**Hand-over after the visit: hospital sample courier robot**

The buyer is an integrator. It installs courier robots in hospitals, writes the route software and links them to the lifts by Wi-Fi. It wants a small wheeled robot that takes blood and urine samples between wards and laboratory among patients and visitors. It will take 60 a year.

**Load**
- 10 kg, on two levels, in racks up to 200 x 270 mm and 120 mm tall.
- A separate place for one urgent item, reached standing.
- Staff arrive with both hands full.
- Locked on the way: a 50 N tug must not open it.
- A burst 250 ml bottle stays inside, on ramps too.

**Building**
- Turns on the spot within a 550 mm circle; at most 1,100 mm tall and 40 kg empty.
- 1 m/s on the level; 1:12 ramps; lift sills of 10 mm.
- From full speed, stops within 1 m on a damp level floor.
- Runs 3 hours at 100 W average and recharges within 4.
- Existing docks: three sprung fingers (plus, pilot, minus) 18 mm apart, the middle one 274 mm above the floor, 10 N each, 24 V, 5 A at most.
- Indoors, wiped daily with disinfectant.

**People**
- Emergency stop to ISO 13850.
- If it dies in a doorway, staff must get the samples out and push it aside.
- The integrator's technician changes the battery on site within 15 minutes with hand tools, and plugs in a laptop without opening anything.

**Money**
Works cost about €9,000 each, with no more than €10,000 of tooling for the whole product.

**Our side**
We are a small machine builder with milling, turning, sheet metal, welding, plastics fabrication, printing, painting and assembly. Suppliers nearby do castings, mouldings, extrusions, forgings, springs, plating, gears and circuit boards.

## Design

**A tall thing on a small circle**

The 550 mm circle caps the outline, and I stay inside it to leave people room in corridors and lifts. I draw a plan of 440 x 416 mm: two ends of 250 radius, 100 radius corners and short flat sides. With bumpers 6 mm proud, the furthest point is 237 mm from the middle, so the robot turns within 474 mm. Sample racks on two levels above a battery and drives make it nearly a metre tall, so stability is the first worry.

Two driven wheels on the middle line let it turn on the spot. They need helpers fore and aft. An 80 mm castor with 30 mm of trail sweeps a 70 mm radius. Under this skirt, 80 mm off the centre line, its pivot could lie no further out than about 128 mm, and its contact would swing in to 98. Omni wheels need no room to swivel, so four of 80 mm stand at 158.

Six wheels on a rigid base would hang the drive wheels in the air at a sill, so these are sprung. Each sits on a milled arm that trails from a pivot 100 mm ahead and 40 mm above the floor. The spring gives 61 N at 155 mm from the pivot: 61 x 155/100 = 95 N at the tyre, and the module's own weight brings that to about 113 N. Rubber pads end the travel about 8 mm either way. The low pivot matters in braking, which takes only 0.4 of the braking force off the tyres. Both arms are pinned to one 12 mm shaft and rise together. Sideways the body therefore stands on the 330 mm wheel track, not on omni wheels 160 mm apart.

**Drive**

Laden, the robot weighs 45 kg, or 441 N. A 1:12 ramp asks 441/12 = 37 N, and rolling perhaps 9 more. A 60 W flat motor through 20:1 gives 3.2 N m at the wheel, so the pair pushes 2 x 3.2/0.075 = 85 N, and 160 N at peak. At 3,000 rpm the 150 mm wheel runs at 1.18 m/s.

A gearmotor in line with each wheel would lie exactly where the battery belongs, low in the middle. I set the motors ahead of the axle line and above the base plate, end to end, and drive each wheel by a 2:1 toothed belt after a 10:1 gearhead. The gearhead slides 1 mm each way in slots to tension the belt. A spring-applied brake of 0.5 N m on each motor gives 10 N m at the wheel, ample on the ramp, which asks 37 x 0.075/2 = 1.4.

The wheel overhangs its two 6002 bearings. Its load alone puts 113 x 78.5/19 = 467 N on the outer one, about a sixth of the static rating. At peak the belt adds 6/0.0318 x 45.5/19 = 452 N; its pre-tension and knocks are still to be worked out.

**Getting at the load**

Full hands mean powered doors. One leaf across the front would swing about 340 mm into the corridor; two leaves, hinged 338 mm apart, swing no more than 197 mm ahead of their hinges. Each turns on a 12 V worm gear motor, which holds it without current. A hand forcing a leaf would strip the worm, so a tolerance ring between motor and hinge slips at 2.5 N m. That is also only about 13 N at the meeting edge, 197 mm out.

Two sprung bolts, top and bottom, lock each leaf, and a fifth locks the lid. Behind each meeting edge stands a 20 mm deep rib, so a locked leaf that bends under a tug still covers the seam.

The urgent item goes in a tray under a powered lid, about 0.7 m up. The leaves are smoked polycarbonate, so staff see whether a load is aboard.

For a dead robot, a key in the left side winds five Bowden cables onto a drum and draws every bolt without power. Doors and lid then open by hand against their slip rings.

**Sixty a year and €10,000 of tooling**

Moulded covers would be the usual choice, but one mould of this size would swallow the whole tooling budget. So the plan carries straight up the body, and the covers round it are strips of ABS, 3 mm thick (the bumpers 4), cut flat and bent hot over a simple form. The leaves curve differently at top and bottom and are vacuum-formed, as are the spill trays. Lid, head front, shoulders and small fittings have bosses and hollows, so they are sintered in nylon without tools. The tyre is the one moulding, in a small two-part mould.

The frame follows the same rule. A 5 mm steel base plate keeps weight low and takes the threads. Six turned pillars carry a 3 mm aluminium deck, and four 20 mm profile posts carry the top deck. A welded frame would need a fixture and straightening; sawn posts need neither, and their slots take nuts at any height. Shelf and ledges are bare stainless sheet, because they are rubbed and washed.

**Power, sensing and wires**

A 24 V, 15 Ah lithium iron phosphate pack holds 360 Wh. Three brass contacts in the sill match the docks, and a step-up charger on the power board lifts their 24 V to what a full battery needs. The stop button and the brake release switch break a loop with two force-guided relays, which cut drives, door motors, locks and the brakes' supply.

A laser scanner looks through a slot in the skirt, stereo cameras look ahead and behind, and downward sensors watch for steps. The bumpers switch after 2 of their 5.5 mm. They serve only at a creep of 0.08 m/s. Ahead, the scanner slows the robot to that; behind, where it can't see, the software must.

Two bundles of cables climb behind the bay through grommets. Motor leads hang in free loops where the arms move.

**Building and opening it**

Base and body are built apart. The body is then lowered on, and six screws from below hold it. Covers are bonded to lugs already screwed to the frame, so the frame sets the seams. The battery goes in through the bay once body and base are joined, and the base covers and bumpers close the bottom last. To change it, the technician lifts out shelf and spill tray, undoes four hatch screws and two bar screws, and pulls two plugs. The same hatch uncovers three of the boards.

**Against the brief**

- Turning circle: met, 474 mm of 550. Height: met, about 980 mm of 1,100, and 1,030 with the lid up.
- Mass: to be weighed; I estimate 35 kg.
- Payload and racks: met. Shelf and hatch are each meant for 100 N; 10 kg, or 98 N, in the middle stresses the shelf's lips to 98 x 306/4/90 = 83 MPa of 205, and the hatch to 98 x 250/4/342 = 18 of 160. The smaller floor measures are 225 mm deep on the shelf and 298 wide in the tray, and a rack of 200 x 270 x 120 has 154 mm to pass between shelf lip and door locks.
- Urgent item: met, in its own tray 0.7 m up, about where a standing adult's knuckles hang. Full hands: met, provided the integrator's software opens the doors on arrival.
- Tug of 50 N: to be tested. I expect the lower corner to move about 10 mm, within the rib's 20.
- Spill: met in both spill trays while the robot stands or drives steadily up or down a 1:12 ramp. The bay's, 14 mm deep, still holds 14 x 168/2 x 305 mm, or 0.36 litre, and the upper one about as much. Hard braking can throw liquid over the rim: at 78/45 = 1.73 m/s², on a damp floor, the tray holds only 14 x 79/2 x 305 mm, or 0.17 litre. A dry floor and a nearly empty robot are worse: at a friction of 0.6 the tyres hold 0.6 x 226/(1 + 0.6 x 0.4) = 109 N, and at 109/35 = 3.1 m/s² the tray holds only 14 x 44/2 x 305 mm, or 0.09 litre. So absorbent mats, 3 mm thick, lie in both trays and on the shelf, and are thrown away after a spill. At 8 litres a square metre the upper one takes 0.108 x 0.31 x 8 = 0.27 litre, the other two 0.214 x 0.295 x 8 = 0.5 each. A hard stop is still missed in the first moments, until the mat has drunk 0.25 - 0.09 = 0.16 litre. Both trays must therefore become at least 23 mm deep inside, which holds 23 x 73/2 x 305 mm, or 0.26 litre, and deeper for the wave. To be tested, also for a bottle on the shelf, whose open corners drip close to the tray's rim.
- Speed and ramp: met, 1.18 m/s against 1, and 85 N against 46, with 78 N of grip on a damp floor.
- Sill: to be tested. The front omni wheels ask about 108 x 0.88 = 95 N of the 160. The tyres then need a friction of nearly 0.6 to climb from rest, so on a damp floor they need a run-up, which the route software must give.
- Stopping: to be tested. At a friction of 0.4 the tyres hold 78 N, so 45 kg stops from 1.18 m/s in 0.40 m plus reaction.
- Running: met with a new battery, 360/100 = 3.6 hours against 3; below 300/360 = 83% of its capacity it must be changed. Recharging: to be timed. It would take about 3 hours at 5 A, but a full charge needs about 29 V at the battery, which docks that give a plain 24 V would not reach. Through the step-up charger, at 90% of the docks' 120 W, it takes 15 x 27/108 = 3.75 hours if the robot draws nothing; the computer's 25 W alone would make that 4.9. So the computer sleeps on the dock, at 2 W, until a call by Wi-Fi wakes it, and the controller switches light band, sonars and drop sensors off. To be full within 4 hours the robot may draw 108 - 15 x 27/4 = 6.7 W, which leaves 4.7 W for boards and relays, to be measured.
- Docks: met in the contacts' heights, 256, 274 and 292 mm. To be tried on a dock: the contacts lie 6 mm behind the bumper's face, and the fingers must reach them. The braked tyres hold 78 N against their 3 x 10.
- Disinfectant: to be tested, above all on the polycarbonate. The mats can't be wiped, so they are thrown away at the daily wiping too, and new ones go in once trays and shelf are dry.
- Emergency stop: to be assessed to ISO 13850. The red button stands on a red panel, and must get the yellow ground that the standard asks for.
- Dead in a doorway: the samples come out by key, whose quarter turn winds 11 mm of cable for the bolts' 8. Pushing is met only while the battery has charge, since the switch that lifts the brakes needs power. With a flat battery it is missed unless the hand charger is plugged in. The brakes must therefore have a hand release, held open by a cable from the rear cover, and must keep the stop loop broken while it is open, or the robot could drive off without brakes; the motors, end to end, must make room for it.
- Battery change: to be timed. Laptop: met, by a USB port in the rear cover and a host-to-host cable.
- Cost and tooling: not costed; both must be, against €9,000 and €10,000, before release. Bent sheet covers, sintered fittings, sawn posts and bought drives serve it.

The slim body has its price. Empty, the omni wheels keep only 343 - 226 = 117 N, so a push of about 117 x 158/900 = 21 N at 0.9 m starts it rocking fore and aft, and I estimate that about 55 N tips it. Among patients and visitors that is too little, so steadiness is missed. The foot must grow into the 38 mm that the turning circle has to spare all round, omni wheels, drive wheels and dock contacts with it, and with ballast, to 40 kg in all, if someone leaning on it from any side still tips it in a test. It then takes more room in corridors and lifts, and may need more spring travel at ramps. Even with the ballast it withstands only about 40 x 9.81 x (158 + 38)/900 = 85 N at 0.9 m, and an adult leaning on it can push harder. If the test shows that, only a wider circle or more mass helps, and the buyer must be asked for one of them.

The model that follows has neither the wider foot, the brakes' hand release, the deeper trays nor the stop button's yellow ground yet. Please don't release it until all four are put right.

design.py (build123d, millimetres) builds the pieces and their assembly, and ends with product, the parts list, where each made piece names the folder of its shop programs. Its other words: bodies: what moves as one, the first standing still; joins: how the copies of a body hold; joints: a tree, each at 0 in the pose drawn; stops: copies that meet at the end of a range; couples: gears, screws, belts and cables; rolls: how it runs on the floor; springs: their two ends; cables: drawn only; order: each copy with the way it comes from, and how far; show: about six seconds of the product at work; along: threaded on before the wire is fixed; carries: the load of its use; yearly: how many are made in a year; spec: the ratings, loads, sizes and flows of such a product; drives: what moves each axis; tools: tool points with their payload; unit: two parts of one bought reducer or screw. Part 1 of 5:

FILE: design.py
"""Hospital courier robot: a sprung two-wheel base, a bay with two door leaves and a lid, and a sensor head.
x points forward, y to the robot's left, z up; the origin lies on the floor between the drive wheels."""
import functools
import itertools
import math

from build123d import *


# ---- Plan: two round ends and two flat sides, blended. s runs round it from the front centre toward +y.
HALF_LENGTH, HALF_WIDTH = 220, 208
END_R, CORNER_R = 250, 100
END_X = END_R - HALF_LENGTH
CORNER_Y = HALF_WIDTH - CORNER_R
END_ANGLE = math.asin(CORNER_Y / (END_R - CORNER_R))
FLAT_X = (END_R - CORNER_R) * math.cos(END_ANGLE) - END_X
S_CORNER = END_R * END_ANGLE
S_FLAT = S_CORNER + CORNER_R * (math.pi / 2 - END_ANGLE)
S_SIDE = S_FLAT + FLAT_X
S_REAR = 2 * S_SIDE
COVER_T, SEAM, BOND = 3, 0.6, 0.1  # wall of the covers, gap between them, glue line

# ---- Levels of the frame
PLATE_Z, PLATE_T = 70, 5
DECK_Z, DECK_T = 234, 3
FLOOR_Z, TOP_DECK_Z = 307, 690
PLATE_TOP, DECK_TOP, FLOOR_TOP, TOP_DECK_TOP = PLATE_Z + PLATE_T, DECK_Z + DECK_T, FLOOR_Z + DECK_T, TOP_DECK_Z + DECK_T

# ---- Base covers, bumpers and light band
SKIRT_Z, BUMPER_TOP, BUMPER_T, BUMPER_PROUD, BUMPER_END = 28, 96, 4, 6, 45
COVER_Z, TAB_X = 100, 41
NOTCH_HALF, NOTCH_Z = 53, 114
RING_Z, RING_T, RING_W = 212, 2, 18
BAND_Z = RING_Z + RING_T
SPINE_HALF = 50  # half the back panel's width at the light band
SLOT_HALF, SLOT_Z, SLOT_TOP, SLOT_BACK = 170, 157, 186, 160  # scanner slot; its half width runs along the plan
SWITCH_S, SWITCH_W, SWITCH_Z, SWITCH_H, POCKET_DEEP = S_REAR + 188, 45, 184, 32, 18
CAP_Z, CAP_H, BARB_DEEP, CAP_DISH = 138, 34, 10.5, 0.8
SOCKET_ASIDE, RELEASE_ASIDE = -8.5, 11.5  # under the cap: the hand charger's socket and the switch that lifts the brakes
PORT_S, PORT_Z, PORT_PITCH = S_REAR + 134, 165, 32
PORT_PANEL_S, PORT_PANEL_Z = (S_REAR + 108, S_REAR + 146), (124, 202)
CONTACT_L, CONTACT_H, CONTACT_T, CONTACT_PITCH = 42, 9, 10, 26
CONTACT_X = HALF_LENGTH - CONTACT_T  # flush with the sill: the bumper runs its whole travel before a wall meets them
CONTACT_Z = (256, 274, 292)
STUD_D, STUD_L = 7, 7.5  # on the back of each contact, through the nylon: its terminal is clamped on brass

# ---- Body covers
TOP_SLOPE, TOP_X, TOP_Z = 11.3, -39, 937.5
TOP = Plane(origin=(TOP_X, 0, TOP_Z), x_dir=Vector(1, 0, 0).rotate(Axis.Y, TOP_SLOPE), z_dir=Vector(0, 0, 1).rotate(Axis.Y, TOP_SLOPE))
PANEL_X = 85
PANEL_EDGE = [(PANEL_X, 781), (-9, 846), (-21, 872), (TOP_X, TOP_Z)]  # x, z of the white panel's stepped front edge
FRAME_EDGE = [(125, 700), (125, 763), (108, 782), (1, 852), (-14, 892), (-30, 936)]  # x, z of the red frame round it
FRAME_Y, FRAME_BEVEL, PILLAR_X = 177, 6, 110
BACK_EDGE = [(11.5, RING_Z - 2), (8.4, 800), (9, 865), (13.4, 896), (26, 972)]  # degrees round the rear arc, z
REAR_WINDOW_Z, REAR_WINDOW_TOP, REAR_WINDOW_WEB = 896, 933, 0.9
STOP_Z, STOP_HOLE, SONAR_Z, SONAR_D, SONAR_L = 805, 22.3, 540, 18, 30
CAP_T, CAP_BEVEL, CAP_RIM, CAP_NOSE, CAP_SHIFT = 10, 7, 31, 9, -TOP_X - 2.5
SCREEN_X, SCREEN_L, SCREEN_W = -74, 110, 175
MODULE_L, MODULE_W = 100, 165  # outline of a 7 inch LCD module, under its glass
KEY_SHAPE = [(-34, 92), (-34, 130), (-102, 120), (-120, 92)]
CAP_SCREWS = [(x, y) for x in (-24, -78) for y in (-131, 131)]
CAP_SEAT = 4.2  # a screw's head, and on it a magnet of the top panel
KEY_SENSOR = (-68, 107)
POD_HALF, POD_X, POD_Z, POD_TOP, HEAD_SEAM_Z = 75, -27, 859, 943, 902
LENS_Z, LENS_Y, DEPTH_Z = 915, 50, 874

# ---- Doors
DOOR_X, DOOR_Y, DOOR_OPEN = 119, 169, 83
DOOR_Z, DOOR_TOP, DOOR_T = FLOOR_TOP + 2, TOP_DECK_Z - 1.5, 3
DOOR_DRAW, DOOR_GAP = 25, 1.2  # degrees between x and the way a leaf is formed; half the seam between the leaves
DOOR_HEEL, DOOR_HEEL_ANGLE, DOOR_HEEL_L = (123, -180.7), 24, 21  # the flat strip along the hinged edge of the right leaf
DOOR_KNEE, DOOR_S = (155, -164.5), (150, 100, 50, 0)  # from there its lower edge follows the plan
DOOR_BROW = [(150.5, -162), (155, -135), (157.5, -90), (159, -45), (159.5, 0)]  # x, y of its flatter top edge
BLOCK_H, BLOCK_R, BLOCK_SET = 36, 9, 11
BLOCK_Z = (FLOOR_TOP + 1.1 + BLOCK_H / 2, TOP_DECK_Z - 2 - BLOCK_H / 2)
GUARD_END, GUARD_PAD = -140, 14  # degrees in the leaf's axes: the guard stays about 2 from the pillar at any angle, and no finger gets in
DOOR_STOP_X, LOWER_STOP_X, DOOR_STOP_W, DOOR_STOP_H = 156.3, 214.1, 50, 10  # the shut leaves lie against one stop at the top and one on the floor
DOOR_RIB_L, DOOR_RIB_W, DOOR_RIB_T, DOOR_RIB_SET = 356, 20, 6, 3.2  # behind each meeting edge, so that a locked leaf can't be bent open between its bolts
FINGER_NOTCH, FINGER_W = (151, 37), 20  # in the top deck, under the lid: a finger pulls an unlocked leaf open

# ---- Lid
LID_X, LID_Z, LID_OPEN = -16, 833, 99
LID_HALF, LEG_Y, KNUCKLE_R, LID_WALL, LID_SLOPE = 175, 150, 14, 2.5, 29
LID_NOSE = [(695, 161, 156, 122, 132), (722, 156, 151, 132, 132), (746, 149, 144, 146, 129), (764, 139, 134, 163, 119), (783, 114, 111, 171, 106)]  # z, x at the centre, x and y of the bevel, x at the side
LID_KNEE, LID_HEEL, LID_BROW, LID_LIP = (100, 750), 112, 118, 702
PANE_FROM, PANE_TO, PANE_HALF, PANE_R = 30, 112, 140, 22
PANE_T, PANE_LEDGE_T = 6, 4  # the pane runs on under the red rails, and lies on a ledge of each leg
CHIN_R = 22.5
HINGE_CAP_AT, HINGE_CAP_T, HINGE_SLOT_Y = (6, 162), 1.2, 139

# ---- Locks. A lock's X runs along its bolt, from its face; its Z stands on the top deck.
LOCK_L, LOCK_W, LOCK_H, LOCK_SCREWS = 42, 20, 20, [(-6, 0), (-36, 0)]
BOLT_D, BOLT_THROW, BOLT_COLLAR, KEEPER_GAP, KEEPER_W, KEEPER_MAGNET = 8, 8, -26, 2, 12, 19.5
DOOR_LOCK_R, DOOR_LOCK_ANGLE, LID_LOCK = 110, 80, (128, 8)  # a leaf's bolt points away from its hinge
LOWER_LOCK_AT, LOCK_FOOT, LOCK_FOOT_SCREWS = (190, 35), 31, (13, 25)  # a second bolt rises through the floor, near each leaf's meeting edge
LOCK_LEAD_AT, LOCK_LEAD_Y, LOCK_LEAD_Z, CLIP_X = (106, 64), 42, 679, (50, -100)

# ---- Key release in the left side. A quarter turn winds five Bowden cables onto a drum, and draws every bolt without power.
BOWDEN_D, BOWDEN_BEND, BOWDEN_SOCKET, DRUM_R, DRUM_GROOVES = 3, 6.5, 4, 7, (-20, -25, -30)  # the bend in diameters; the grooves count from the lock's head
KEY_AT, KEY_TURN, KEY_WALL, KEY_DEEP, KEY_SIDE, KEY_SCREWS = (-15, LOCK_LEAD_Z - DRUM_R), 90, 5, 37.5, 22, [(-21, -10), (21, -10)]
CAM_LOCK_D, CAM_LOCK_FLAT, CAM_LOCK_L, CAM_LOCK_HEAD, CAM_LOCK_HEAD_H, CAM_LOCK_PLUG, SPINDLE, SPINDLE_L = 19, 16, 16, 23, 2.5, 13, 6, 4
BOWDEN_X, BOWDEN_CLIP_Y, LID_BOWDEN_AT = 32, 70, (112, 114)  # across the bay's ceiling, and up to the lid's lock

# ---- Frame
POST, POST_X, POST_Y = 20, (55, -78), 168  # 20 x 20 profile, slot 6
POSTS = [(x, side * POST_Y) for x in POST_X for side in (-1, 1)]
SLOT_LIP = 1.8
PILLAR_D, PILLAR_THREAD = 14, 15
PILLARS = [(x, y) for x in (-98, 98) for y in (-177, 177)] + [(135, -140), (-135, 140)]
FLOOR_POSTS = [(x, side * y) for x, y in ((-125, 167), (150, 100)) for side in (-1, 1)]
HATCH_X, HATCH_Y, HATCH_POSTS = 80, 145, [(x, y) for x in (-135, 35) for y in (-125, 125)]  # over the battery and three boards
PILLAR_SCREW_Z = (FLOOR_TOP + 50, TOP_DECK_Z - 50.2)
LINER_T, LINER_BACK, LINER_FRONT = 1.5, -150, 89
LINER_SCREW_Z, SHELF_Z, SHELF_T, SHELF_DROP = (345, 660), 500, 1.2, 12
SHELF_X, SHELF_L, SHELF_LIP, LEDGE_W, LEDGE_NOSE = -30, 230, 15, 18, 8
SPILL_T, SPILL_H, SPILL_DRAFT, SPILL_FRONT, TRAY_STOP_Y, TRAY_STOP_H = 2, 16, 5, 97, 90, 6  # the bay's tray holds a litre
MAT_T, MAT_INSET, MAT_R = 3, 8, 10  # absorbent mats lie in both spill trays and on the shelf
LINER_Y = POST_Y - POST / 2 - LINER_T
BAY_HALF = LINER_Y - 1  # shelf and spill tray
DECK_NOSE_Y, DECK_INSET, PLATE_INSET = 181, 3.5, 3.5  # the plate's edge is the bumpers' hard stop
HEAD_Y, HEAD_BACK, HEAD_FRONT, HEAD_FLANGE = 143, -128, -50, 24  # inner face and edges of the head plates
HEAD_FOOT = (-115, 164)
HEAD_EAR_X, CLINCH_HOLE = -58, 5.4
HEAD_EAR_SCREWS = [(HEAD_EAR_X, 871), (HEAD_EAR_X, 923)]
SHOULDER_BACK, SHOULDER_SCREWS, PANEL_BOSS = -95, [(-84, 725), (-84, 845)], (45, 750)
BRIDGE_X, BRIDGE_Z, BRIDGE_TOP = -66, 860, 926
BRIDGE_SCREWS = [(-102, 872), (-102, 914)]
CAMERA_PITCH, REAR_CAMERA_X, TONGUE_X, TONGUE_W = 80, -168, -140, 30
TRAY_BACK, TRAY_FRONT, TRAY_T, TRAY_TOP, TRAY_LIP = -36, 92, 1.5, 806, 22
LUG_W, LUG_D, LUG_H, LUG_INSET, LUG_SLIDE = 26, 16, 12, 12, 3  # bonded to the covers; its screw lies LUG_INSET inside the plan, in a slot along it
PANEL_LUG_S, SILL_LUG_S, TAB_LUG_S = (S_SIDE - 25, S_SIDE + 55, S_REAR - 150), (70, 170), (S_SIDE - 22, S_SIDE + 22)
FOOT_S, FOOT_TOP, FOOT_INSET = 60, 145, 16
BUMPER_LUG_S, BUFFER_INSET, BUFFER = (-222, 0, 222), 22, 15
BUMPER_SWITCH_S, BUMPER_SWITCH_INSET, SWITCH_PITCH, SWITCH_T = (85, 290), 13, 9.5, 6.4  # nose and flank; the lever rests on the bumper and breaks after 2 of its 5.5 of travel
BUMPER_LEAD_S, BUMPER_LEAD_INSET, BUMPER_LEAD_HOLE, BUMPER_LEAD_BORE, BUMPER_LEAD_Z = 275, 14, 6, 3, 60  # a flank switch's lead drops through a grommet in the well bar, which keeps it off the tyre, and loops up to its tags
RING_S, RING_SCREW_INSET = (120, 290, 470, 630), 8.5
LAMP_PITCH = 1000 / 30
SCANNER_X, SCANNER_Z, SCANNER_DOME = 182, 119, 44
RECESS_SCREWS = [(-55, 180), (55, 180)]
SCANNER_SCREWS = [(-20, SCANNER_Z + 15), (20, SCANNER_Z + 15)]
SCANNER_FEET = [(138, -35), (138, 35)]
DROP_AT, DROP_DIP, DROP_SPLAY, DROP_PITCH = (166, 50, 197), 16, 14, 24  # two beams leave by the scanner's slot and meet the floor 675 ahead of the omni wheels, 215 to each side
CLIFF_SENSORS = [(-198, -30), (-198, 30)]  # they look down, 40 behind the omni wheels: the robot backs at 0.15 m/s at most
OMNIS, OMNI_D, OMNI_W, OMNI_SLOT = [(x, y) for x in (158, -158) for y in (-80, 80)], 80, 34, (58, 36)  # they need no room to swivel, and reach out to a pressed bumper
ROLLERS, ROLLER_D, ROLLER_L, ROLLER_ROW, OMNI_AXLE = 6, 15, 26, 9, 8
HANGER_T, HANGER_R, HANGER_FOOT, HANGER_SCREW = 16, 12, 10, 21  # the brackets under the plate, of the omni wheels and of the pivot shaft
BATTERY_L, BATTERY_W, BATTERY_H, BATTERY_Z = 88, 130, 150, PLATE_TOP + DECK_T
BATTERY_PLAY, BATTERY_PLUG, GAUGE_PLUG = 4, (-32, -52), (-32, -30)  # it lifts out through the deck and the bay
TRAY_SCREWS = [(x, y) for x in (-25, 25) for y in (-45, 45)]
BAR_W, BAR_SCREWS, PAD_H, PAD_Y = 36, [(0, -78), (0, 78)], 10, 50  # the bar squeezes its two pads by 1
WELL_HALF, WELL_Y, WELL_TOP, WELL_SCREWS = 81, 188, PLATE_TOP + PLATE_T, [(x, y) for x in (-90, 90) for y in (-194.5, 194.5)]
RIB_Z, RIB_HALF, RIB_SCREWS = (390, 590), 140, [(-80, -14), (80, -14)]  # they back the covers against a push
PANEL_PAD = (POST_X[0], SHELF_Z)
STOP_SEAT, STOP_BRIDGE_H, STOP_SCREWS = 4.5, 44, [(-116, STOP_Z - 12), (-116, STOP_Z + 12)]  # a blow on the stop button goes into the head plates

# ---- Door and lid drives. Heights count from the gear motor's face.
SEAT_H, SEAT_BORE, PIN_D, PIN_FLATS, PIN_HEAD, PIN_END, PIN_CROSS, PIN_SOCKET = 18, 19, 8, 6, 17, 41, 33, 12.5  # let down onto the deck, a door's drive clears its bush by 2.5
SHAFT_D, SHAFT_FLAT, FLAT_FROM, SHAFT_END = 6, 2.5, 3, 14  # of the gear motor
SLIP_BORE, SLIP_D, SLIP_L, SLIP_WAVES = 12, 13.5, 10, 18  # a tolerance ring between a hub on the shaft's flat and the pin's head: it slips at 2.5 N m, so a hand can't strip the worm
GEARBOX_L, GEARBOX_W, GEARBOX_H, GEARBOX_END = 46, 32, 25, 14.5
GEARBOX_HOLES = [(x, y) for x in (-25, 8) for y in (-9, 9)]
DOOR_MOTOR_TURN = 55
LID_SCREW_Y, LID_SCREW_SEAT = HEAD_Y - SEAT_H + PIN_CROSS, 7

# ---- Right drive module. Its X points forward, Y up, and Z outward from the robot's middle. The left one is its mirror image: both arms trail.
WHEEL_D, WHEEL_W, TRACK, TYRE_T = 150, 40, 330, 8
WHEEL_IN, RIM_D = (TRACK - WHEEL_W) / 2, WHEEL_D - 2 * TYRE_T
HUB_BORE, HUB_END, HUB_WINDOW, HUB_WINDOW_R, HUB_WINDOWS = 12, 170, 36, 39, 5
ARM_IN, ARM_OUT, ARM_PAD = 82, 112, 104
ARM_MID = (ARM_IN + ARM_OUT) / 2
PIVOT, PIVOT_D, PIVOT_HALF, BUSH_D, BUSH_L = (100, (OMNI_D - WHEEL_D) / 2), 12, 130, 14, 15  # 40 over the floor, so that braking takes little load off the tyres
PIVOT_PLAY, CROSS_PIN_D, CROSS_PIN_L = 0.04, 4, 20  # both arms are pinned to one shaft: they rise together, and the body can't roll on its springs
BELT_PITCH, BELT_TEETH, BELT_W, WHEEL_TEETH, MOTOR_TEETH, GEARHEAD = 5, 70, 15, 40, 20, 10  # HTD 5M; 20 : 1 in all
CENTRES, MOTOR_ANGLE, MOTOR_PCD, MOTOR_PILOT, GEARHEAD_POCKET = 98.7, 27, 42, 28, 27.5
PULLEY_Z, PULLEY_L, BELT_TAKE_UP = 114, 28, 1  # the gearhead slides so far each way to tension the belt
MOTOR_KEY, MOTOR_KEY_Z, MOTOR_KEY_FLOOR = 3, 126, 3.2  # DIN 6885 on the gearhead's 10 shaft
BEARING_D, BEARING_BORE, BEARING_W, BEARING_SPAN, CAP_PCD, BEARING_CAP_T = 32, 15, 9, 10, 42, 3  # 6002-2RS
HOUSING_D, JOURNAL_D, END_FLOAT = BEARING_D + 0.01, BEARING_BORE + 0.005, 0.2  # H7 and k5: the inner rings are tight, the outer ones slide
OUTER_BEARING = ARM_IN + BEARING_W + BEARING_SPAN
HOUSING_DEEP = 2 * BEARING_W + BEARING_SPAN + END_FLOAT
INNER_SPACER, OUTER_SPACER = (19, BEARING_BORE + 0.1, BEARING_SPAN), (BEARING_D - 0.2, BEARING_D - 7, BEARING_SPAN - END_FLOAT)  # outside, bore, length
PULLEY_SPACER = (*INNER_SPACER[:2], PULLEY_Z - OUTER_BEARING - BEARING_W)
KEYS, KEY_L = ((5, BEARING_BORE, 128), (4, HUB_BORE, 156)), 20  # DIN 6885: width, shaft, middle
SPRING_X, TAIL_END, TAIL_LOW, TAIL_HIGH, SPRING_SEAT, TAIL_SLOT = -55, -73, 20, 32, 30, (22, 10)
JAW_TOP, JAW_T = -25, 10  # a second tail under the plate ends the wheel's rise
SPRING_D, SPRING_WIRE, SPRING_COILS, SPRING_FITTED, SPRING_FREE = 27, 2.2, 9, 70, 106  # 61 N, so 113 N under each tyre: the omni wheels keep over a third of the empty weight
STOP_D, STOP_BORE, STOP_T, ROD_D, ROD_L, SEAT_FLANGE, SEAT_SPIGOT = 26, 16, 6, 8, 110, 4, 6
MOTOR_D, MOTOR_FRONT, MOTOR_BACK, BRAKE_D, BRAKE_L, BRAKE_PCD, ENCODER_L, ENCODER_T = 60, 64, 28, 56, 14, 48, 12, 2  # flat units: the two drives lie end to end
ENCODER_EARS, ENCODER_WASHER = [(-23, 0), (23, 0)], 0.5

# ---- Electrics
POWER_BOARD, POWER_AT = (116, 120), (-110, 0)
DRIVER_BOARD, DRIVER_AT = (90, 70), [(-75, -106), (-75, 106)]
CONTROL_BOARD, CONTROL_AT = (110, 90), (-103, 0)  # it lies across the robot
BOARD_T, BOARD_R, BOARD_POST, BOARD_EDGE = 1.6, 3, 8, 4.5
GROMMET_HOLE, GROMMET_BORE, LEAD_HOLE, LEAD_BORE = 30, 24, 14, 10
DECK_GROMMETS, TRUNK, FAN_AT, FAN_PITCH = [(-178, -42), (-178, 42), (140, 0)], (-178, -42), (-176, 38), 32
COMPUTER_AT, COMPUTER_FEET = (-100, 0), 80
SPEAKER_AT, SPEAKER_PITCH = (-92, 760), 33
SADDLE_X, SADDLE_Y = 30, 100  # the harness passes the battery on both sides

POWER_PLUGS = {"battery": (4, -47), "switch": (4, -13), "right drive": (51, 40), "left drive": (40, 40), "control": (-30, 53), "safety": (-9, 54), "computer": (-51, -13), "stop": (-52, -26), "dock": (-20, -51),
               "socket": (-39, -51), "release": (26, -44), "left brake": (10, 54), "right brake": (21, 54), "bumper 1": (52, -44), "bumper 2": (42, -44), "bumper 3": (38, -54), "bumper 4": (26, -54)}
DRIVER_PLUGS = {"supply": (-38, 13), "motor": (0, 28), "encoder": (-14, -29), "bus": (37, -15)}
CONTROL_PLUGS = {"supply": (-48, 26), "computer": (-49, 4), "sonar 3": (-49, -12), "lid": (-30, -39), "right bus": (-8, -39), "right door": (28, -39), "left bus": (-36, 39), "lamps": (-20, 39), "left door": (28, 39),
                 "drop 1": (49, -27), "drop 2": (49, 27), "safety": (0, 39), "sonar 1": (49, -9), "sonar 2": (49, 9), "right lock": (-13, -29), "left lock": (2, -29), "lid lock": (9, -39),
                 "right lower lock": (-32, -16), "left lower lock": (34, -17), "gauge": (5, 29)}
PLUG_H, LANE_R = 7, 8  # where a lead enters its plug; the ring on which leads pass a grommet

LOW = (Align.CENTER, Align.CENTER, Align.MIN)
HIGH = (Align.CENTER, Align.CENTER, Align.MAX)
CLEARANCE = {2: 2.4, 3: 3.4, 4: 4.5, 5: 5.5, 6: 6.6, 8: 9, 10: 10.5}
PITCH = {2: 0.4, 3: 0.5, 4: 0.7, 5: 0.8, 6: 1, 8: 1.25, 10: 1.5}
WASHER_T = 1  # M5
TAP_DRILL = {2: 1.6, 3: 2.5, 4: 3.3, 5: 4.2, 6: 5, 8: 6.8}


def spot(s, inset=0.0, z=0.0):
    """The place s along the plan and inset from it, with +X pointing outward."""
    s = (s + S_REAR) % (2 * S_REAR) - S_REAR
    run = min(abs(s), S_REAR - abs(s))
    if run <= S_CORNER:
        angle, centre, radius = run / END_R, (-END_X, 0), END_R
    else:
        angle, centre, radius = END_ANGLE + (min(run, S_FLAT) - S_CORNER) / CORNER_R, (FLAT_X - max(run - S_FLAT, 0), CORNER_Y), CORNER_R
    fore, left = (1 if abs(s) <= S_SIDE else -1), (1 if s >= 0 else -1)
    nx, ny = math.cos(angle), math.sin(angle)
    return Location((fore * (centre[0] + (radius - inset) * nx), left * (centre[1] + (radius - inset) * ny), z), (0, 0, math.degrees(math.atan2(left * ny, fore * nx))))


def facing(s, inset, z):
    """The same place with +Z pointing outward and +Y up."""
    return spot(s, inset, z) * Location(Plane.YZ)


def xy(place):
    return place.position.X, place.position.Y


def stations(s0, s1):
    """s0, s1 and every change of curvature between them."""
    turns = sorted(k * S_REAR + way * s for k in range(-2, 4) for way in (-1, 1) for s in (S_CORNER, S_FLAT))
    return [s0, *(s for s in turns if s0 + 0.01 < s < s1 - 0.01), s1]


def along_plan(s0, s1, inset):
    edges, marks = [], stations(s0, s1)
    for a, b in zip(marks, marks[1:]):
        p, q, r = (spot(s, inset).position for s in (a, (a + b) / 2, b))
        edges.append(Edge.make_line(p, r) if ((p + r) / 2 - q).length < 1e-6 else Edge.make_three_point_arc(p, q, r))
    return edges


def plan(inset=0.0):
    return Face(Wire(along_plan(-S_CORNER, 2 * S_REAR - S_CORNER, inset))).moved(Location())


def strip(s0, s1, inset, thick, z0, z1):
    """An upright band that follows the plan, with square ends."""
    ends = [Edge.make_line(spot(s, inset).position, spot(s, inset + thick).position) for s in (s0, s1)]
    return Solid.extrude(Pos(0, 0, z0) * Face(Wire([*along_plan(s0, s1, inset), *along_plan(s0, s1, inset + thick), *ends])), (0, 0, z1 - z0))


def column(inset, z0, z1):
    return Solid.extrude(Pos(0, 0, z0) * plan(inset), (0, 0, z1 - z0))


def block(x0, x1, y0, y1, z0, z1, mode=Mode.ADD):
    with Locations((min(x0, x1), min(y0, y1), min(z0, z1))):
        Box(abs(x1 - x0), abs(y1 - y0), abs(z1 - z0), align=Align.MIN, mode=mode)


def holes(places, d, depth, countersink=0):
    """Holes down -Z of each place; countersunk for an ISO 10642 screw of that size."""
    with Locations(*places):
        Cylinder(d / 2, depth, align=HIGH, mode=Mode.SUBTRACT)
        if countersink:
            head = 1.12 * countersink
            Cone(d / 2, head, head - d / 2, align=HIGH, mode=Mode.SUBTRACT)


def tapped(places, d, depth):
    """Blind threads; the tap drill goes two pitches deeper."""
    holes(places, d, depth)
    holes(places, TAP_DRILL[d], depth + 2 * PITCH[d])


def lead_in(places, d, size=0.5):
    with Locations(*places):
        Cone(d / 2, d / 2 + size, size, align=HIGH, mode=Mode.SUBTRACT)


def up(points, z):
    return [Location((x, y, z)) for x, y in points]


def down(points, z):
    return [Location((x, y, z), (180, 0, 0)) for x, y in points]


def sideways(points, y, way):
    """Places at x, z whose +Z points along way * y."""
    return [Location((x, y, z), (-90 * way, 0, 0)) for x, z in points]


def forward(points, x, way=1):
    """Places at y, z whose +Z points along way * x, with +Y up."""
    return [Location(Plane(origin=(x, y, z), x_dir=(0, way, 0), z_dir=(way, 0, 0))) for y, z in points]


def polar(r, degrees, at=(0, 0)):
    return at[0] + r * math.cos(math.radians(degrees)), at[1] + r * math.sin(math.radians(degrees))


def top_z(x):
    return TOP_Z - (x - TOP_X) * math.tan(math.radians(TOP_SLOPE))


def above_top(lift=0.0):
    return TOP.offset(lift) * Solid.make_box(800, 800, 200, Plane(origin=(-400, -400, 0)))


def mirrored(shape):
    with BuildPart() as part:
        add(shape.mirror(Plane.XZ))
    return part.part


def turned(profile):
    """A solid of revolution about Z through the points r, z."""
    with BuildPart() as part:
        with BuildSketch(Plane.XZ):
            Polygon(*profile, align=None)
        revolve(axis=Axis.Z)
    return part.part


def folded(line, thick, radius):
    """The section of a sheet bent along a mid line, with that inside radius."""
    with BuildSketch() as section:
        with BuildLine() as middle:
            FilletPolyline(*line, radius=radius + thick / 2)
        sides = [middle.wire().offset_2d(thick / 2, side=side, closed=False) for side in (Side.LEFT, Side.RIGHT)]
        ends = [sorted((side @ 0, side @ 1), key=lambda p: (p - Vector(line[0])).length) for side in sides]
        add(Face(Wire([*sides[0].edges(), *sides[1].edges(), *(Edge.make_line(p, q) for p, q in zip(*ends))])))
    return section.sketch


def flange(origin, edge, way, length, reach, thick):
    """A square bend of radius thick and its leg. It starts at origin on the sheet's inner face, runs along edge, and the leg reaches that far along way; the sheet ends toward way x edge."""
    with BuildPart() as leg:
        with BuildSketch(Plane.YZ):
            with Locations((0, thick)):
                Circle(2 * thick)
                Circle(thick, mode=Mode.SUBTRACT)
                Rectangle(3 * thick, 3 * thick, align=(Align.MIN, Align.MAX), mode=Mode.INTERSECT)
            with Locations((thick, thick)):
                Rectangle(thick, reach - thick, align=Align.MIN)
        extrude(amount=length)
    return Plane(origin=origin, x_dir=edge, z_dir=way) * leg.part


def rounded_outline(corners):
    """A polygon through x, y, radius."""
    with BuildSketch() as outline:
        Polygon(*[(x, y) for x, y, _ in corners], align=None)
        for x, y, radius in corners:
            if radius:
                fillet(outline.vertices().sort_by_distance((x, y, 0))[0], radius)
    return outline.sketch


def both(values):
    return [way * s for s in values for way in (-1, 1)]


def grid(at, length, width):
    return [(at[0] + x * length / 2, at[1] + y * width / 2) for x in (-1, 1) for y in (-1, 1)]


def board_holes(size, at=(0, 0)):
    return grid(at, size[0] - 2 * BOARD_EDGE, size[1] - 2 * BOARD_EDGE)


def carried(frames, places):
    return [frame * place for frame in frames for place in places]


def handed(places, points, z):
    """Places in the right drive module, then their mirror images in the left one."""
    return [module * place for module, hand in zip(MODULES, HANDS) for place in places([(hand * x, y) for x, y in points], z)]


def lug_slots(runs, z):
    with BuildSketch(Plane.XY.offset(z)) as slots:
        with Locations(*[spot(s, LUG_INSET) for s in runs]):
            SlotCenterToCenter(LUG_SLIDE, CLEARANCE[4], rotation=90)
    return slots.sketch


# ======================================================================== Places that several pieces share
OVER = Rot(180, 0, 0)
ENDS = [Rot(0, 0, 0), Rot(0, 0, 180)]
MODULES, HANDS = carried(ENDS, [Location(Plane.XZ.shift_origin((0, 0, WHEEL_D / 2)))]), (1, -1)  # right, left; the left one's X points aft
MOTOR_AT = polar(CENTRES, MOTOR_ANGLE)
GEARHEAD_SCREWS = [polar(MOTOR_PCD / 2, 45 + 90 * k, MOTOR_AT) for k in range(4)]
BEARING_SCREWS = [polar(CAP_PCD / 2, 30 + 120 * k) for k in range(3)]
BRAKE_SCREWS = [polar(BRAKE_PCD / 2, 90 + 120 * k) for k in range(3)]
ENCODER_SET = Location((0, -6, -5), (90, 0, 0))  # the set screw in the encoder's hub
OMNI_AXES = [Location(Plane(origin=(x, y, OMNI_D / 2), x_dir=(-y, 0, 0), z_dir=(0, y, 0))) for x, y in OMNIS]  # Z outward, Y up
HANGERS = handed(up, [PIVOT], ARM_OUT + 1.1) + carried(OMNI_AXES, [Pos(0, 0, OMNI_W / 2 + 1)])  # two of the pivot shaft, four of the omni wheels
HANGER_SCREWS = sideways([(x, HANGER_T / 2) for x in both([HANGER_SCREW])], PLATE_Z - OMNI_D / 2 - HANGER_FOOT, -1)
BRACKET_SCREWS = [xy(place) for place in carried(HANGERS, HANGER_SCREWS)]
SPRING_RODS = [(SPRING_X, -hand * ARM_MID) for hand in HANDS]
RING_SCREWS = [xy(spot(s, RING_SCREW_INSET)) for s in both(RING_S)]
LOWER_LUG_S = [*both(SILL_LUG_S), S_REAR, *(-s for s in PANEL_LUG_S), *PANEL_LUG_S]  # sill, back, right, left
UPPER_LUG_S = [S_REAR, *(-s for s in PANEL_LUG_S[1:]), *PANEL_LUG_S[1:]]
TAB_S, FEET_S = both(TAB_LUG_S), [*both([FOOT_S]), *both([S_REAR - FOOT_S])]
LOWER_LUGS, UPPER_LUGS, TAB_LUGS = ([xy(spot(s, LUG_INSET)) for s in runs] for runs in (LOWER_LUG_S, UPPER_LUG_S, TAB_S))
FEET = [xy(spot(s, FOOT_INSET)) for s in FEET_S]
BUFFERS = [xy(place) for place in carried(ENDS, [spot(s, BUFFER_INSET) for s in BUMPER_LUG_S])]
BUMPER_SWITCHES = [place for s, turn in zip(BUMPER_SWITCH_S, (Location(), OVER)) for place in carried(ENDS, [spot(way, BUMPER_SWITCH_INSET, PLATE_TOP) * turn for way in both([s])])]  # four on the plate, four under the well bars
SWITCH_HOLES = up([(0, y) for y in both([SWITCH_PITCH / 2])], 0)
PLATE_SWITCH_SCREWS, BAR_SWITCH_SCREWS = ([xy(place) for place in carried(four, SWITCH_HOLES)] for four in (BUMPER_SWITCHES[:4], BUMPER_SWITCHES[4:]))
BAR_LEADS = [xy(place) for place in carried(ENDS, [spot(s, BUMPER_LEAD_INSET) for s in both([BUMPER_LEAD_S])])]
DROPS = [Location((DROP_AT[0], side * DROP_AT[1], DROP_AT[2]), (0, 0, side * DROP_SPLAY)) * Rot(0, DROP_DIP, 0) * Location(Plane.YZ) for side in (-1, 1)]  # Z along the beam
DROP_SCREWS = [(x, 0) for x in both([DROP_PITCH / 2])]
BOARD_POSTS = [*board_holes(DRIVER_BOARD, DRIVER_AT[0]), *board_holes(DRIVER_BOARD, DRIVER_AT[1]), *board_holes(CONTROL_BOARD[::-1], CONTROL_AT)]
DOOR_AXES = [(DOOR_X, side * DOOR_Y) for side in (-1, 1)]
DOOR_MOTORS = [Location((DOOR_X, side * DOOR_Y, FLOOR_Z - SEAT_H), (0, 0, side * DOOR_MOTOR_TURN)) for side in (-1, 1)]
LID_MOTOR = Location(Plane(origin=(LID_X, SEAT_H - HEAD_Y, LID_Z), x_dir=(1, 0, 0), z_dir=(0, -1, 0)))
SEAT_SCREWS = up(GEARBOX_HOLES, SEAT_H + DECK_T)
DOOR_SEAT_SCREWS = [place for side, motor in zip((-1, 1), DOOR_MOTORS) for place in carried([motor], up([(x, y) for x, y in GEARBOX_HOLES if x < 0 or y * side < 0], SEAT_H + DECK_T))]  # three each: no key would reach a fourth, under the leaf
HEAD_FEET = [(HEAD_FOOT[0], y) for y in both([HEAD_FOOT[1]])]
LOCKS = [*[Location((*polar(DOOR_LOCK_R, -side * DOOR_LOCK_ANGLE, axis), TOP_DECK_Z), (0, 0, -side * DOOR_LOCK_ANGLE)) * OVER for side, axis in zip((-1, 1), DOOR_AXES)], Location((*LID_LOCK, TOP_DECK_TOP), (0, 0, -90))]
LOWER_LOCKS = [Location(Plane(origin=(LOWER_LOCK_AT[0], side * LOWER_LOCK_AT[1], FLOOR_TOP), x_dir=(0, 0, 1), z_dir=(0, side, 0))) for side in (-1, 1)]
ALL_LOCKS = LOCKS + LOWER_LOCKS
LOCK_FEET = forward([(0, -z) for z in LOCK_FOOT_SCREWS], DECK_TOP + DECK_T - FLOOR_TOP)
KEY = facing(S_SIDE - KEY_AT[0], COVER_T + 0.2, KEY_AT[1])  # under the lock's head; X points aft
KEY_TOP = TOP_DECK_Z - KEY_AT[1]
KEY_EARS = sideways(KEY_SCREWS, KEY_TOP - KEY_WALL, -1)
BOWDEN_STARTS = carried([KEY], [*forward([(DRUM_R, z) for z in DRUM_GROOVES], -KEY_SIDE, -1), *sideways([(-DRUM_R, z) for z in DRUM_GROOVES[:2]], -KEY_SIDE, -1)])  # three forward, two down
LOWER_BOWDEN_AT = xy(KEY * Pos(-DRUM_R, 0, sum(DRUM_GROOVES[:2]) / 2))
MAGNET_SEAT = forward([(0, KEEPER_MAGNET)], KEEPER_GAP, -1)
POCKET_SEATS = [facing(SWITCH_S, POCKET_DEEP, CAP_Z) * Pos(x, 0) for x in (SOCKET_ASIDE, RELEASE_ASIDE)]


# ======================================================================== Covers of the base
def make_bumper():
    with BuildPart() as bumper:
        add(strip(BUMPER_END - S_SIDE, S_SIDE - BUMPER_END, -BUMPER_PROUD, BUMPER_T, SKIRT_Z, BUMPER_TOP))
    return bumper.part


def base_cover(middle):
    with BuildPart() as cover:
        add(strip(middle - S_SIDE + SEAM / 2, middle + S_SIDE - SEAM / 2, 0, COVER_T, SKIRT_Z, RING_Z - SEAM))
        add(strip(middle - S_SIDE + TAB_X, middle + S_SIDE - TAB_X, -5, 15, 0, COVER_Z), mode=Mode.SUBTRACT)  # room for the bumper
    return cover.part


def make_front_cover():
    with BuildPart() as cover:
        add(base_cover(0))
        add(strip(-SLOT_HALF, SLOT_HALF, -5, 15, SLOT_Z, SLOT_TOP), mode=Mode.SUBTRACT)
    return cover.part


def switch_openings():
    with BuildSketch() as openings:
        for z, wide, high in ((SWITCH_Z, SWITCH_W, SWITCH_H), (CAP_Z, SWITCH_W - 5, CAP_H - 4.6)):
            with Locations((0, z)):
                RectangleRounded(wide, high, 3.5)
    return openings.sketch


def make_rear_cover():
    with BuildPart() as cover:
        add(base_cover(S_REAR))
        add(strip(S_REAR - NOTCH_HALF, S_REAR + NOTCH_HALF, -5, 15, 0, NOTCH_Z), mode=Mode.SUBTRACT)
        extrude(facing(SWITCH_S, -1, 0) * switch_openings(), amount=10, dir=-facing(SWITCH_S, 0, 0).z_axis.direction, mode=Mode.SUBTRACT)
        add(port_window(0), mode=Mode.SUBTRACT)
    return cover.part


def port_window(smaller, inset=-1, thick=8):
    return strip(PORT_PANEL_S[0] + smaller, PORT_PANEL_S[1] - smaller, inset, thick, PORT_PANEL_Z[0] + smaller, PORT_PANEL_Z[1] - smaller)


def make_port_panel():
    with BuildPart() as panel:
        add(port_window(SEAM, 0, COVER_T))
        with Locations(facing(PORT_S, 0, PORT_Z)):
            Box(6, 14, 12, mode=Mode.SUBTRACT)
        holes([facing(PORT_S, -1, PORT_Z + way * PORT_PITCH / 2) for way in (-1, 1)], CLEARANCE[3], 8)
    return panel.part


def make_scanner_recess():
    wall = 2
    with BuildPart() as recess:
        block(SLOT_BACK - COVER_T, HALF_LENGTH, -HALF_WIDTH, HALF_WIDTH, SLOT_Z - wall, SLOT_TOP + wall)
        add(column(COVER_T + BOND, 0, RING_Z), mode=Mode.INTERSECT)
        add(strip(-SLOT_HALF - 14, SLOT_HALF + 14, COVER_T + BOND, wall, SLOT_Z - 10, SLOT_TOP + 10))  # bonding flange
        for place in DROPS:  # pads on the roof for the drop sensors
            with Locations(place):
                block(-16, 16, -11, 6.5, 0, 10)
            holes(carried([place], down(DROP_SCREWS, 0)), 2.1, 10)
            holes([place * OVER], 7, 44)
        edge = spot(SLOT_HALF, COVER_T).position.Y
        block(SLOT_BACK, HALF_LENGTH + 5, -edge, edge, SLOT_Z, SLOT_TOP, Mode.SUBTRACT)
        with BuildSketch(Plane.XY.offset(SLOT_Z - 12)):
            with Locations((SCANNER_X - 25, 0)):
                SlotCenterToCenter(50, SCANNER_DOME + 2)
        extrude(amount=SLOT_TOP - SLOT_Z + 24, mode=Mode.SUBTRACT)
        holes(forward(RECESS_SCREWS, SLOT_BACK), CLEARANCE[3], COVER_T)
    return recess.part


def make_switch_pocket():
    with BuildPart() as pocket:
        with Locations(facing(SWITCH_S, 0, 0)):
            with Locations((0, (CAP_Z - CAP_H / 2 + SWITCH_Z + SWITCH_H / 2) / 2, 0)):
                Box(SWITCH_W + 6, SWITCH_Z - CAP_Z + (CAP_H + SWITCH_H) / 2 + 6, POCKET_DEEP + 3, align=HIGH)
        add(column(COVER_T + 2 * BOND, 0, RING_Z), mode=Mode.INTERSECT)
        add(strip(SWITCH_S - SWITCH_W / 2 - 12, SWITCH_S + SWITCH_W / 2 + 12, COVER_T + 2 * BOND, 2, CAP_Z - CAP_H / 2 - 6, SWITCH_Z + SWITCH_H / 2 + 6))
        add(port_window(-8, COVER_T + 2 * BOND, 2))  # frame behind the port's panel
        add(port_window(5), mode=Mode.SUBTRACT)
        for z, wide, high in ((SWITCH_Z, SWITCH_W, SWITCH_H), (CAP_Z, SWITCH_W - 6, CAP_H - 6)):
            with Locations(facing(SWITCH_S, 0, z)):
                Box(wide, high, POCKET_DEEP, align=HIGH, mode=Mode.SUBTRACT)
        for place, bore in zip((facing(SWITCH_S, POCKET_DEEP, SWITCH_Z), *POCKET_SEATS), (STOP_HOLE, 16.2, 12.2)):
            holes([place], bore, 5)
        with Locations(facing(SWITCH_S, BARB_DEEP, CAP_Z)):  # grooves for the cap's barbs
            Box(16, CAP_H - 3.6, 4, align=HIGH, mode=Mode.SUBTRACT)
    return pocket.part


def make_socket_cap():
    with BuildPart() as cap:
        add(strip(SWITCH_S - 30, SWITCH_S + 30, -2.2, 2, CAP_Z - 20, CAP_Z + 20))
        with BuildSketch(Plane(facing(SWITCH_S, -5, CAP_Z))):
            RectangleRounded(SWITCH_W, CAP_H, 5)
        extrude(amount=-20, mode=Mode.INTERSECT)
        with BuildPart():
            add(strip(SWITCH_S - 30, SWITCH_S + 30, -1, 3.9, CAP_Z - 20, CAP_Z + 20))
            with BuildSketch(Plane(facing(SWITCH_S, -5, CAP_Z))):
                RectangleRounded(SWITCH_W - 6.2, CAP_H - 6.2, 3)
            extrude(amount=-20, mode=Mode.INTERSECT)
        with BuildPart(mode=Mode.SUBTRACT):  # shallow dish
            add(strip(SWITCH_S - 30, SWITCH_S + 30, -3.2, 1 + CAP_DISH, CAP_Z - 20, CAP_Z + 20))
            with BuildSketch(Plane(facing(SWITCH_S, -5, CAP_Z))):
                RectangleRounded(SWITCH_W - 14, CAP_H - 14, 3)
            extrude(amount=-20, mode=Mode.INTERSECT)
        add(strip(SWITCH_S - 8, SWITCH_S + 8, -1, 2, CAP_Z - CAP_H / 2 - 1, CAP_Z - CAP_H / 2 + 2.5), mode=Mode.SUBTRACT)  # a nail under its lower edge pulls it off
        wall = CAP_H / 2 - 3.1
        arm = [(wall - 1.2, -2), (wall, -2), (wall, 0.15 - BARB_DEEP), (wall + 0.8, -1 - BARB_DEEP), (wall + 0.8, -1.6 - BARB_DEEP), (wall, -2.8 - BARB_DEEP), (wall - 1.2, -2.8 - BARB_DEEP)]
        for turn in ENDS:  # two springy arms, their barbs ramped both ways
            extrude(facing(SWITCH_S, 0, CAP_Z) * turn * Location(Plane.YZ) * Face(Wire.make_polygon(arm)), amount=6, both=True)
    return cap.part


def make_light_band():
    with BuildPart() as band:
        add(strip(SPINE_HALF + SEAM - S_REAR, S_REAR - SPINE_HALF - SEAM, 0, COVER_T, BAND_Z, DECK_Z - 0.2))
    return band.part


def make_lamp_carrier():
    with BuildPart() as carrier:
        add(strip(SPINE_HALF + SEAM - S_REAR, S_REAR - SPINE_HALF - SEAM, RING_W - 2, 2, BAND_Z, DECK_Z - 0.2))
    return carrier.part


def make_band_ring():
    with BuildPart() as ring:
        add(strip(SPINE_HALF + SEAM - S_REAR, S_REAR - SPINE_HALF - SEAM, 0, RING_W, RING_Z, BAND_Z))
        holes(up(RING_SCREWS, BAND_Z), CLEARANCE[3], RING_T)
        holes(up(LOWER_LUGS, BAND_Z), 6, RING_T)  # for the key of the panels' screws
    return ring.part


# ======================================================================== Covers of the body
def rear_wedge(outline, knee=0):
    """What lies behind the body within an outline of degrees and z; its sides stand square to the rear arc."""
    wires = []
    for reach in (END_R + 10, END_R - 60):
        side = [Vector(END_X - reach, reach * math.tan(math.radians(a)), z) for a, z in outline]
        other = [Vector(p.X, -p.Y, p.Z) for p in side]
        edges = [Edge.make_line(side[0], other[0]), Edge.make_line(side[-1], other[-1])]
        for run in (side, other):
            if knee:
                ways = [(b - a).normalized() * 1 for a, b in (run[:2], run[-2:])]
                pulls = [way * (run[3].Z - run[1].Z) / way.Z for way in ways]
                edges += [Edge.make_line(*run[:2]), Edge.make_bezier(run[1], run[1] + pulls[0] * 0.45, run[3] - pulls[1] * 0.3, run[3]), Edge.make_line(*run[-2:])]
            else:
                edges.append(Edge.make_line(*run))
        wires.append(Wire(edges))
    return Solid.make_loft(wires, ruled=True)


def back_angle(z):
    (a0, z0), (a1, z1) = BACK_EDGE[-2:]
    return a0 + (a1 - a0) * (z - z0) / (z1 - z0)


def back_wedge(wider):
    return rear_wedge([(a + math.degrees(wider / END_R), z) for a, z in (*BACK_EDGE[:-1], (back_angle(985), 985))], knee=1)


def rear_window_wedge(smaller):
    return rear_wedge([(back_angle(z) - REAR_WINDOW_WEB - math.degrees(smaller / END_R), z) for z in (REAR_WINDOW_Z + smaller, REAR_WINDOW_TOP - smaller)])


def panel_outline(grow, z0, y):
    """The white panel as seen from the side."""
    face = Face(Wire.make_polygon([(x, y, z) for x, z in ((PANEL_X, z0), *PANEL_EDGE, (-300, top_z(-300)), (-300, z0))]))
    return Face(face.outer_wire().offset_2d(grow, kind=Kind.INTERSECTION)) if grow else face


@functools.cache
def make_right_panel():
    with BuildPart() as panel:
        add(strip(S_REAR + 20, 2 * S_REAR - S_CORNER, 0, COVER_T, DECK_TOP + SEAM, 990))
        add(Solid.extrude(panel_outline(0, DECK_Z, 0), (0, -250, 0)), mode=Mode.INTERSECT)
        add(above_top(-SEAM), mode=Mode.SUBTRACT)
        add(back_wedge(SEAM), mode=Mode.SUBTRACT)
    return panel.part


def make_left_panel():
    with BuildPart() as panel:
        add(make_right_panel().mirror(Plane.XZ))
        holes(sideways([KEY_AT], HALF_WIDTH, 1), CAM_LOCK_HEAD + 1.5, COVER_T)  # for the key release
    return panel.part


def make_back_panel():
    with BuildPart() as panel:
        add(strip(S_REAR - 150, S_REAR + 150, 0, COVER_T, RING_Z, 990))
        add(back_wedge(0), mode=Mode.INTERSECT)
        add(above_top(-SEAM), mode=Mode.SUBTRACT)
        add(rear_window_wedge(0), mode=Mode.SUBTRACT)
        holes([facing(S_REAR, -1, STOP_Z)], 31.5, 8)
        holes([facing(S_REAR, -1, SONAR_Z)], SONAR_D + 0.3, 8)
    return panel.part


def make_rear_window():
    with BuildPart() as window:
        add(strip(S_REAR - 150, S_REAR + 150, 0, COVER_T, 880, 950))
        add(rear_window_wedge(0.15), mode=Mode.INTERSECT)
    return window.part


def make_sill():
    half = S_SIDE - PANEL_X - SEAM
    with BuildPart() as sill:
        add(strip(-half, half, 0, COVER_T, DECK_TOP + SEAM, FLOOR_TOP - 0.3))
        with BuildSketch(Plane.YZ.offset(HALF_LENGTH + 1)):
            with Locations(*[(0, z) for z in CONTACT_Z]):
                SlotOverall(CONTACT_L + 0.6, CONTACT_H + 0.6)
        extrude(amount=-10, mode=Mode.SUBTRACT)
    return sill.part


def make_contact():
    with BuildPart() as contact:
        with BuildSketch():
            SlotOverall(CONTACT_L, CONTACT_H)
        extrude(amount=CONTACT_T)
        chamfer(contact.edges().group_by(Axis.Z)[-1], 1)
        tapped(down([(way * CONTACT_PITCH / 2, 0) for way in (-1, 1)], 0), 3, 6)
        Cylinder(STUD_D / 2, STUD_L, align=HIGH)
        tapped(down([(0, 0)], -STUD_L), 3, 8)
    return contact.part

def make_door_pillar():
    """Serves both sides: the left one stands on its head."""
    t = LINER_T
    web, front = -POST_Y - POST / 2 - t / 2, PILLAR_X - t / 2
    side = [(x, -CORNER_Y - math.sqrt((CORNER_R - t / 2) ** 2 - (x - FLAT_X) ** 2)) for x in (front, PANEL_X + SEAM)]
    with BuildPart() as pillar:
        extrude(Pos(0, 0, FLOOR_TOP) * folded([(POST_X[0] - POST / 2, web), (front, web), *side], t, 3), amount=TOP_DECK_Z - FLOOR_TOP - 0.2, dir=(0, 0, 1))
        holes(sideways([(POST_X[0], z) for z in PILLAR_SCREW_Z], web - t / 2, -1), CLEARANCE[5], t)
    return pillar.part


@functools.cache
def make_right_shoulder():
    outline = [(SHOULDER_BACK, TOP_DECK_Z), (PILLAR_X, TOP_DECK_Z), *FRAME_EDGE, (FRAME_EDGE[-1][0] - 12, 966), (SHOULDER_BACK, 966)]
    with BuildPart() as shoulder:
        with BuildSketch(Plane.XZ.offset(FRAME_Y)):
            Polygon(*outline, align=None)
        extrude(amount=HALF_WIDTH - FRAME_Y, dir=(0, -1, 0))
        chamfer([e for e in shoulder.edges().group_by(Axis.Y)[0] if FRAME_EDGE[1][1] < e.center().Z < 965 and e.center().X > SHOULDER_BACK + 1], FRAME_BEVEL)
        add(column(0, 0, 1000), mode=Mode.INTERSECT)
        add(above_top(-0.2), mode=Mode.SUBTRACT)
        add(Solid.extrude(panel_outline(SEAM, 600, -HALF_WIDTH + COVER_T + 1), (0, -10, 0)), mode=Mode.SUBTRACT)  # rebate for the white panel
        add(Solid.extrude(panel_outline(-4, 600, -FRAME_Y - 3), (0, -40, 0)), mode=Mode.SUBTRACT)  # hollow
        block(SHOULDER_BACK - 1, -47, -FRAME_Y - 3, -HALF_WIDTH - 1, 900, 1000, Mode.SUBTRACT)
        block(SHOULDER_BACK - 1, PANEL_X, 0, -HALF_WIDTH - 1, 600, TOP_DECK_TOP + 0.2, Mode.SUBTRACT)
        block(0, 140, 0, -DECK_NOSE_Y - 0.5, 600, TOP_DECK_TOP + 0.2, Mode.SUBTRACT)
        with Locations(*sideways(SHOULDER_SCREWS, -FRAME_Y, 1)):
            Cylinder(8, FRAME_Y - HEAD_Y - DECK_T, align=LOW)
        holes(sideways(SHOULDER_SCREWS, -FRAME_Y - 3, -1), 9, FRAME_Y - HEAD_Y - 5)
        holes(sideways([*SHOULDER_SCREWS, PANEL_BOSS], -FRAME_Y - 3, -1), CLEARANCE[4], 40)
    return shoulder.part


def make_left_shoulder():
    return mirrored(make_right_shoulder())


def key_outline(grow, side=1):
    with BuildSketch() as key:
        Polygon(*[(x, side * y) for x, y in KEY_SHAPE[::side]], align=None)
        fillet(key.vertices(), 4)
        if grow:
            offset(amount=grow)
    return key.sketch


def make_top_cap():
    floor = CAP_T - COVER_T
    with BuildPart() as cap:
        with BuildSketch():
            add(Pos(CAP_SHIFT, 0) * plan())
            with Locations((CAP_NOSE, 0)):
                Rectangle(400, 500, align=(Align.MIN, Align.CENTER), mode=Mode.SUBTRACT)
        extrude(amount=CAP_T)
        chamfer(cap.edges().group_by(Axis.Z)[-1], CAP_BEVEL)
        with BuildSketch(Plane.XY.offset(floor)):
            add(Pos(CAP_SHIFT, 0) * plan(CAP_RIM))
        extrude(amount=COVER_T, mode=Mode.SUBTRACT)
        with BuildSketch():
            with Locations((-9, 0)):
                RectangleRounded(60, 2 * (HALF_WIDTH - CAP_RIM), 5, align=(Align.MIN, Align.CENTER))
            with Locations((SCREEN_X, 0)):
                RectangleRounded(MODULE_L + 3, MODULE_W + 3, 4.5)
            with Locations(*[(KEY_SENSOR[0], side * KEY_SENSOR[1]) for side in (-1, 1)]):
                RectangleRounded(36, 20, 5)
            with Locations((TONGUE_X, 0)):  # steadies the back panel
                SlotOverall(TONGUE_W + 9, 8.4, rotation=90)
        extrude(amount=CAP_T, mode=Mode.SUBTRACT)
        holes(up(CAP_SCREWS, floor), CLEARANCE[4], floor)
        holes(up(CAP_SCREWS, floor), 9, CAP_SEAT)
    return cap.part


def make_top_panel():
    with BuildPart() as panel:
        with BuildSketch():
            add(Pos(CAP_SHIFT, 0) * plan(CAP_RIM + 0.4))
            with Locations((-1, 0)):
                Rectangle(400, 500, align=(Align.MIN, Align.CENTER), mode=Mode.SUBTRACT)
            with Locations((SCREEN_X, 0)):
                RectangleRounded(SCREEN_L + 0.6, SCREEN_W + 0.6, 3, mode=Mode.SUBTRACT)
            for side in (-1, 1):
                add(key_outline(0.25, side), mode=Mode.SUBTRACT)
        extrude(amount=COVER_T)
    return panel.part


def make_touch_key():
    with BuildPart() as key:
        extrude(key_outline(0), amount=COVER_T, dir=(0, 0, 1))
    return key.part


def make_head_front():
    half = FRAME_Y - 0.5
    face = [(-33, LID_Z - CHIN_R - 2), (-33, 878), (-36, 882), (-40.5, 950)]
    with BuildPart() as head:
        with BuildSketch(Plane.XZ):
            Polygon(*face, *[(x - 3, z) for x, z in face[::-1]], align=None)
        extrude(amount=half, both=True)
        block(-38, -30, -half, half, HEAD_SEAM_Z - 0.5, HEAD_SEAM_Z + 0.5, Mode.SUBTRACT)  # seam
        block(-38, POD_X, -POD_HALF, POD_HALF, 882, POD_TOP)
        block(-35, POD_X, -POD_HALF, POD_HALF, POD_Z, 882)
        block(-50, POD_X - 2.5, -POD_HALF + 3, POD_HALF - 3, POD_Z + 3, POD_TOP - 8, Mode.SUBTRACT)
        for side in (-1, 1):  # ears
            block(HEAD_EAR_X - 8, -40, side * (HEAD_Y + DECK_T), side * (HEAD_Y + DECK_T + 5), 912, 934)
            block(HEAD_EAR_X - 8, -35, side * (HEAD_Y + DECK_T), side * (HEAD_Y + DECK_T + 5), 862, 880)
            holes(sideways(HEAD_EAR_SCREWS, side * (HEAD_Y + DECK_T + 5), side), CLEARANCE[4], 5)
        block(-50, 0, -HEAD_Y - DECK_T - 1.5, HEAD_Y + DECK_T + 1.5, 800, LID_Z + CHIN_R + 0.5, Mode.SUBTRACT)
        add(above_top(CAP_T - COVER_T - 0.2), mode=Mode.SUBTRACT)
        extrude(Plane.YZ.offset(POD_X) * sensor_ports(1), amount=-4, dir=(1, 0, 0), mode=Mode.SUBTRACT)
    return head.part


def sensor_ports(grow):
    with BuildSketch() as ports:
        with Locations(*[(side * LENS_Y, LENS_Z) for side in (-1, 1)]):
            Circle(10 + grow)
        with Locations((0, DEPTH_Z)):
            SlotOverall(92 + 2 * grow, 12 + 2 * grow)
    return ports.sketch


def make_sensor_window():
    with BuildPart() as window:
        with BuildSketch():
            with Locations((0, (POD_Z + POD_TOP) / 2)):
                RectangleRounded(2 * POD_HALF, POD_TOP - POD_Z, 2)
            add(sensor_ports(0), mode=Mode.SUBTRACT)
        extrude(amount=2)
    return window.part


def make_hinge_cover():
    """About the lid's axis."""
    inner = CHIN_R + BOND
    with BuildPart() as cover:
        with BuildSketch(Plane.XZ):
            Circle(inner + 2)
            Circle(inner, mode=Mode.SUBTRACT)
            Rectangle(60, 60, align=(Align.MAX, Align.CENTER), mode=Mode.SUBTRACT)
            with Locations((0, inner + 1), (0, -inner - 1)):
                Rectangle(33 + LID_X - BOND, 2, align=(Align.MAX, Align.CENTER))
        extrude(amount=LEG_Y - 1.5, both=True)
        with BuildSketch(Plane.YZ.rotated((0, -LID_SLOPE, 0))):
            with Locations(*[(y, 0) for y in both([HINGE_SLOT_Y])]):
                SlotOverall(11, 4)
        extrude(amount=inner + 3, mode=Mode.SUBTRACT)
    return cover.part


# ======================================================================== Doors
def leaf_frame():
    """The right leaf's own axes when it is shut: Z on its hinge, X the way it is formed."""
    return Location((DOOR_X, -DOOR_Y, 0), (0, 0, -DOOR_DRAW))


def on_heel(run, depth=0.0):
    return polar(depth, DOOR_HEEL_ANGLE + 90, polar(run, DOOR_HEEL_ANGLE, DOOR_HEEL))


def leaf_edges():
    """The outer face's lower and upper edge, in the leaf's own axes."""
    heel = [on_heel(DOOR_HEEL_L * k / 3) for k in range(4)]
    lower, upper = heel + [DOOR_KNEE] + [xy(spot(-s)) for s in DOOR_S], heel + DOOR_BROW
    runs = [0, *itertools.accumulate(math.dist(a, b) for a, b in zip(lower, lower[1:]))]
    own = leaf_frame().inverse()
    return [Edge.make_spline([(own * Pos(x, y, z)).position for x, y in points], parameters=runs) for points, z in ((lower, DOOR_Z), (upper, DOOR_TOP))]
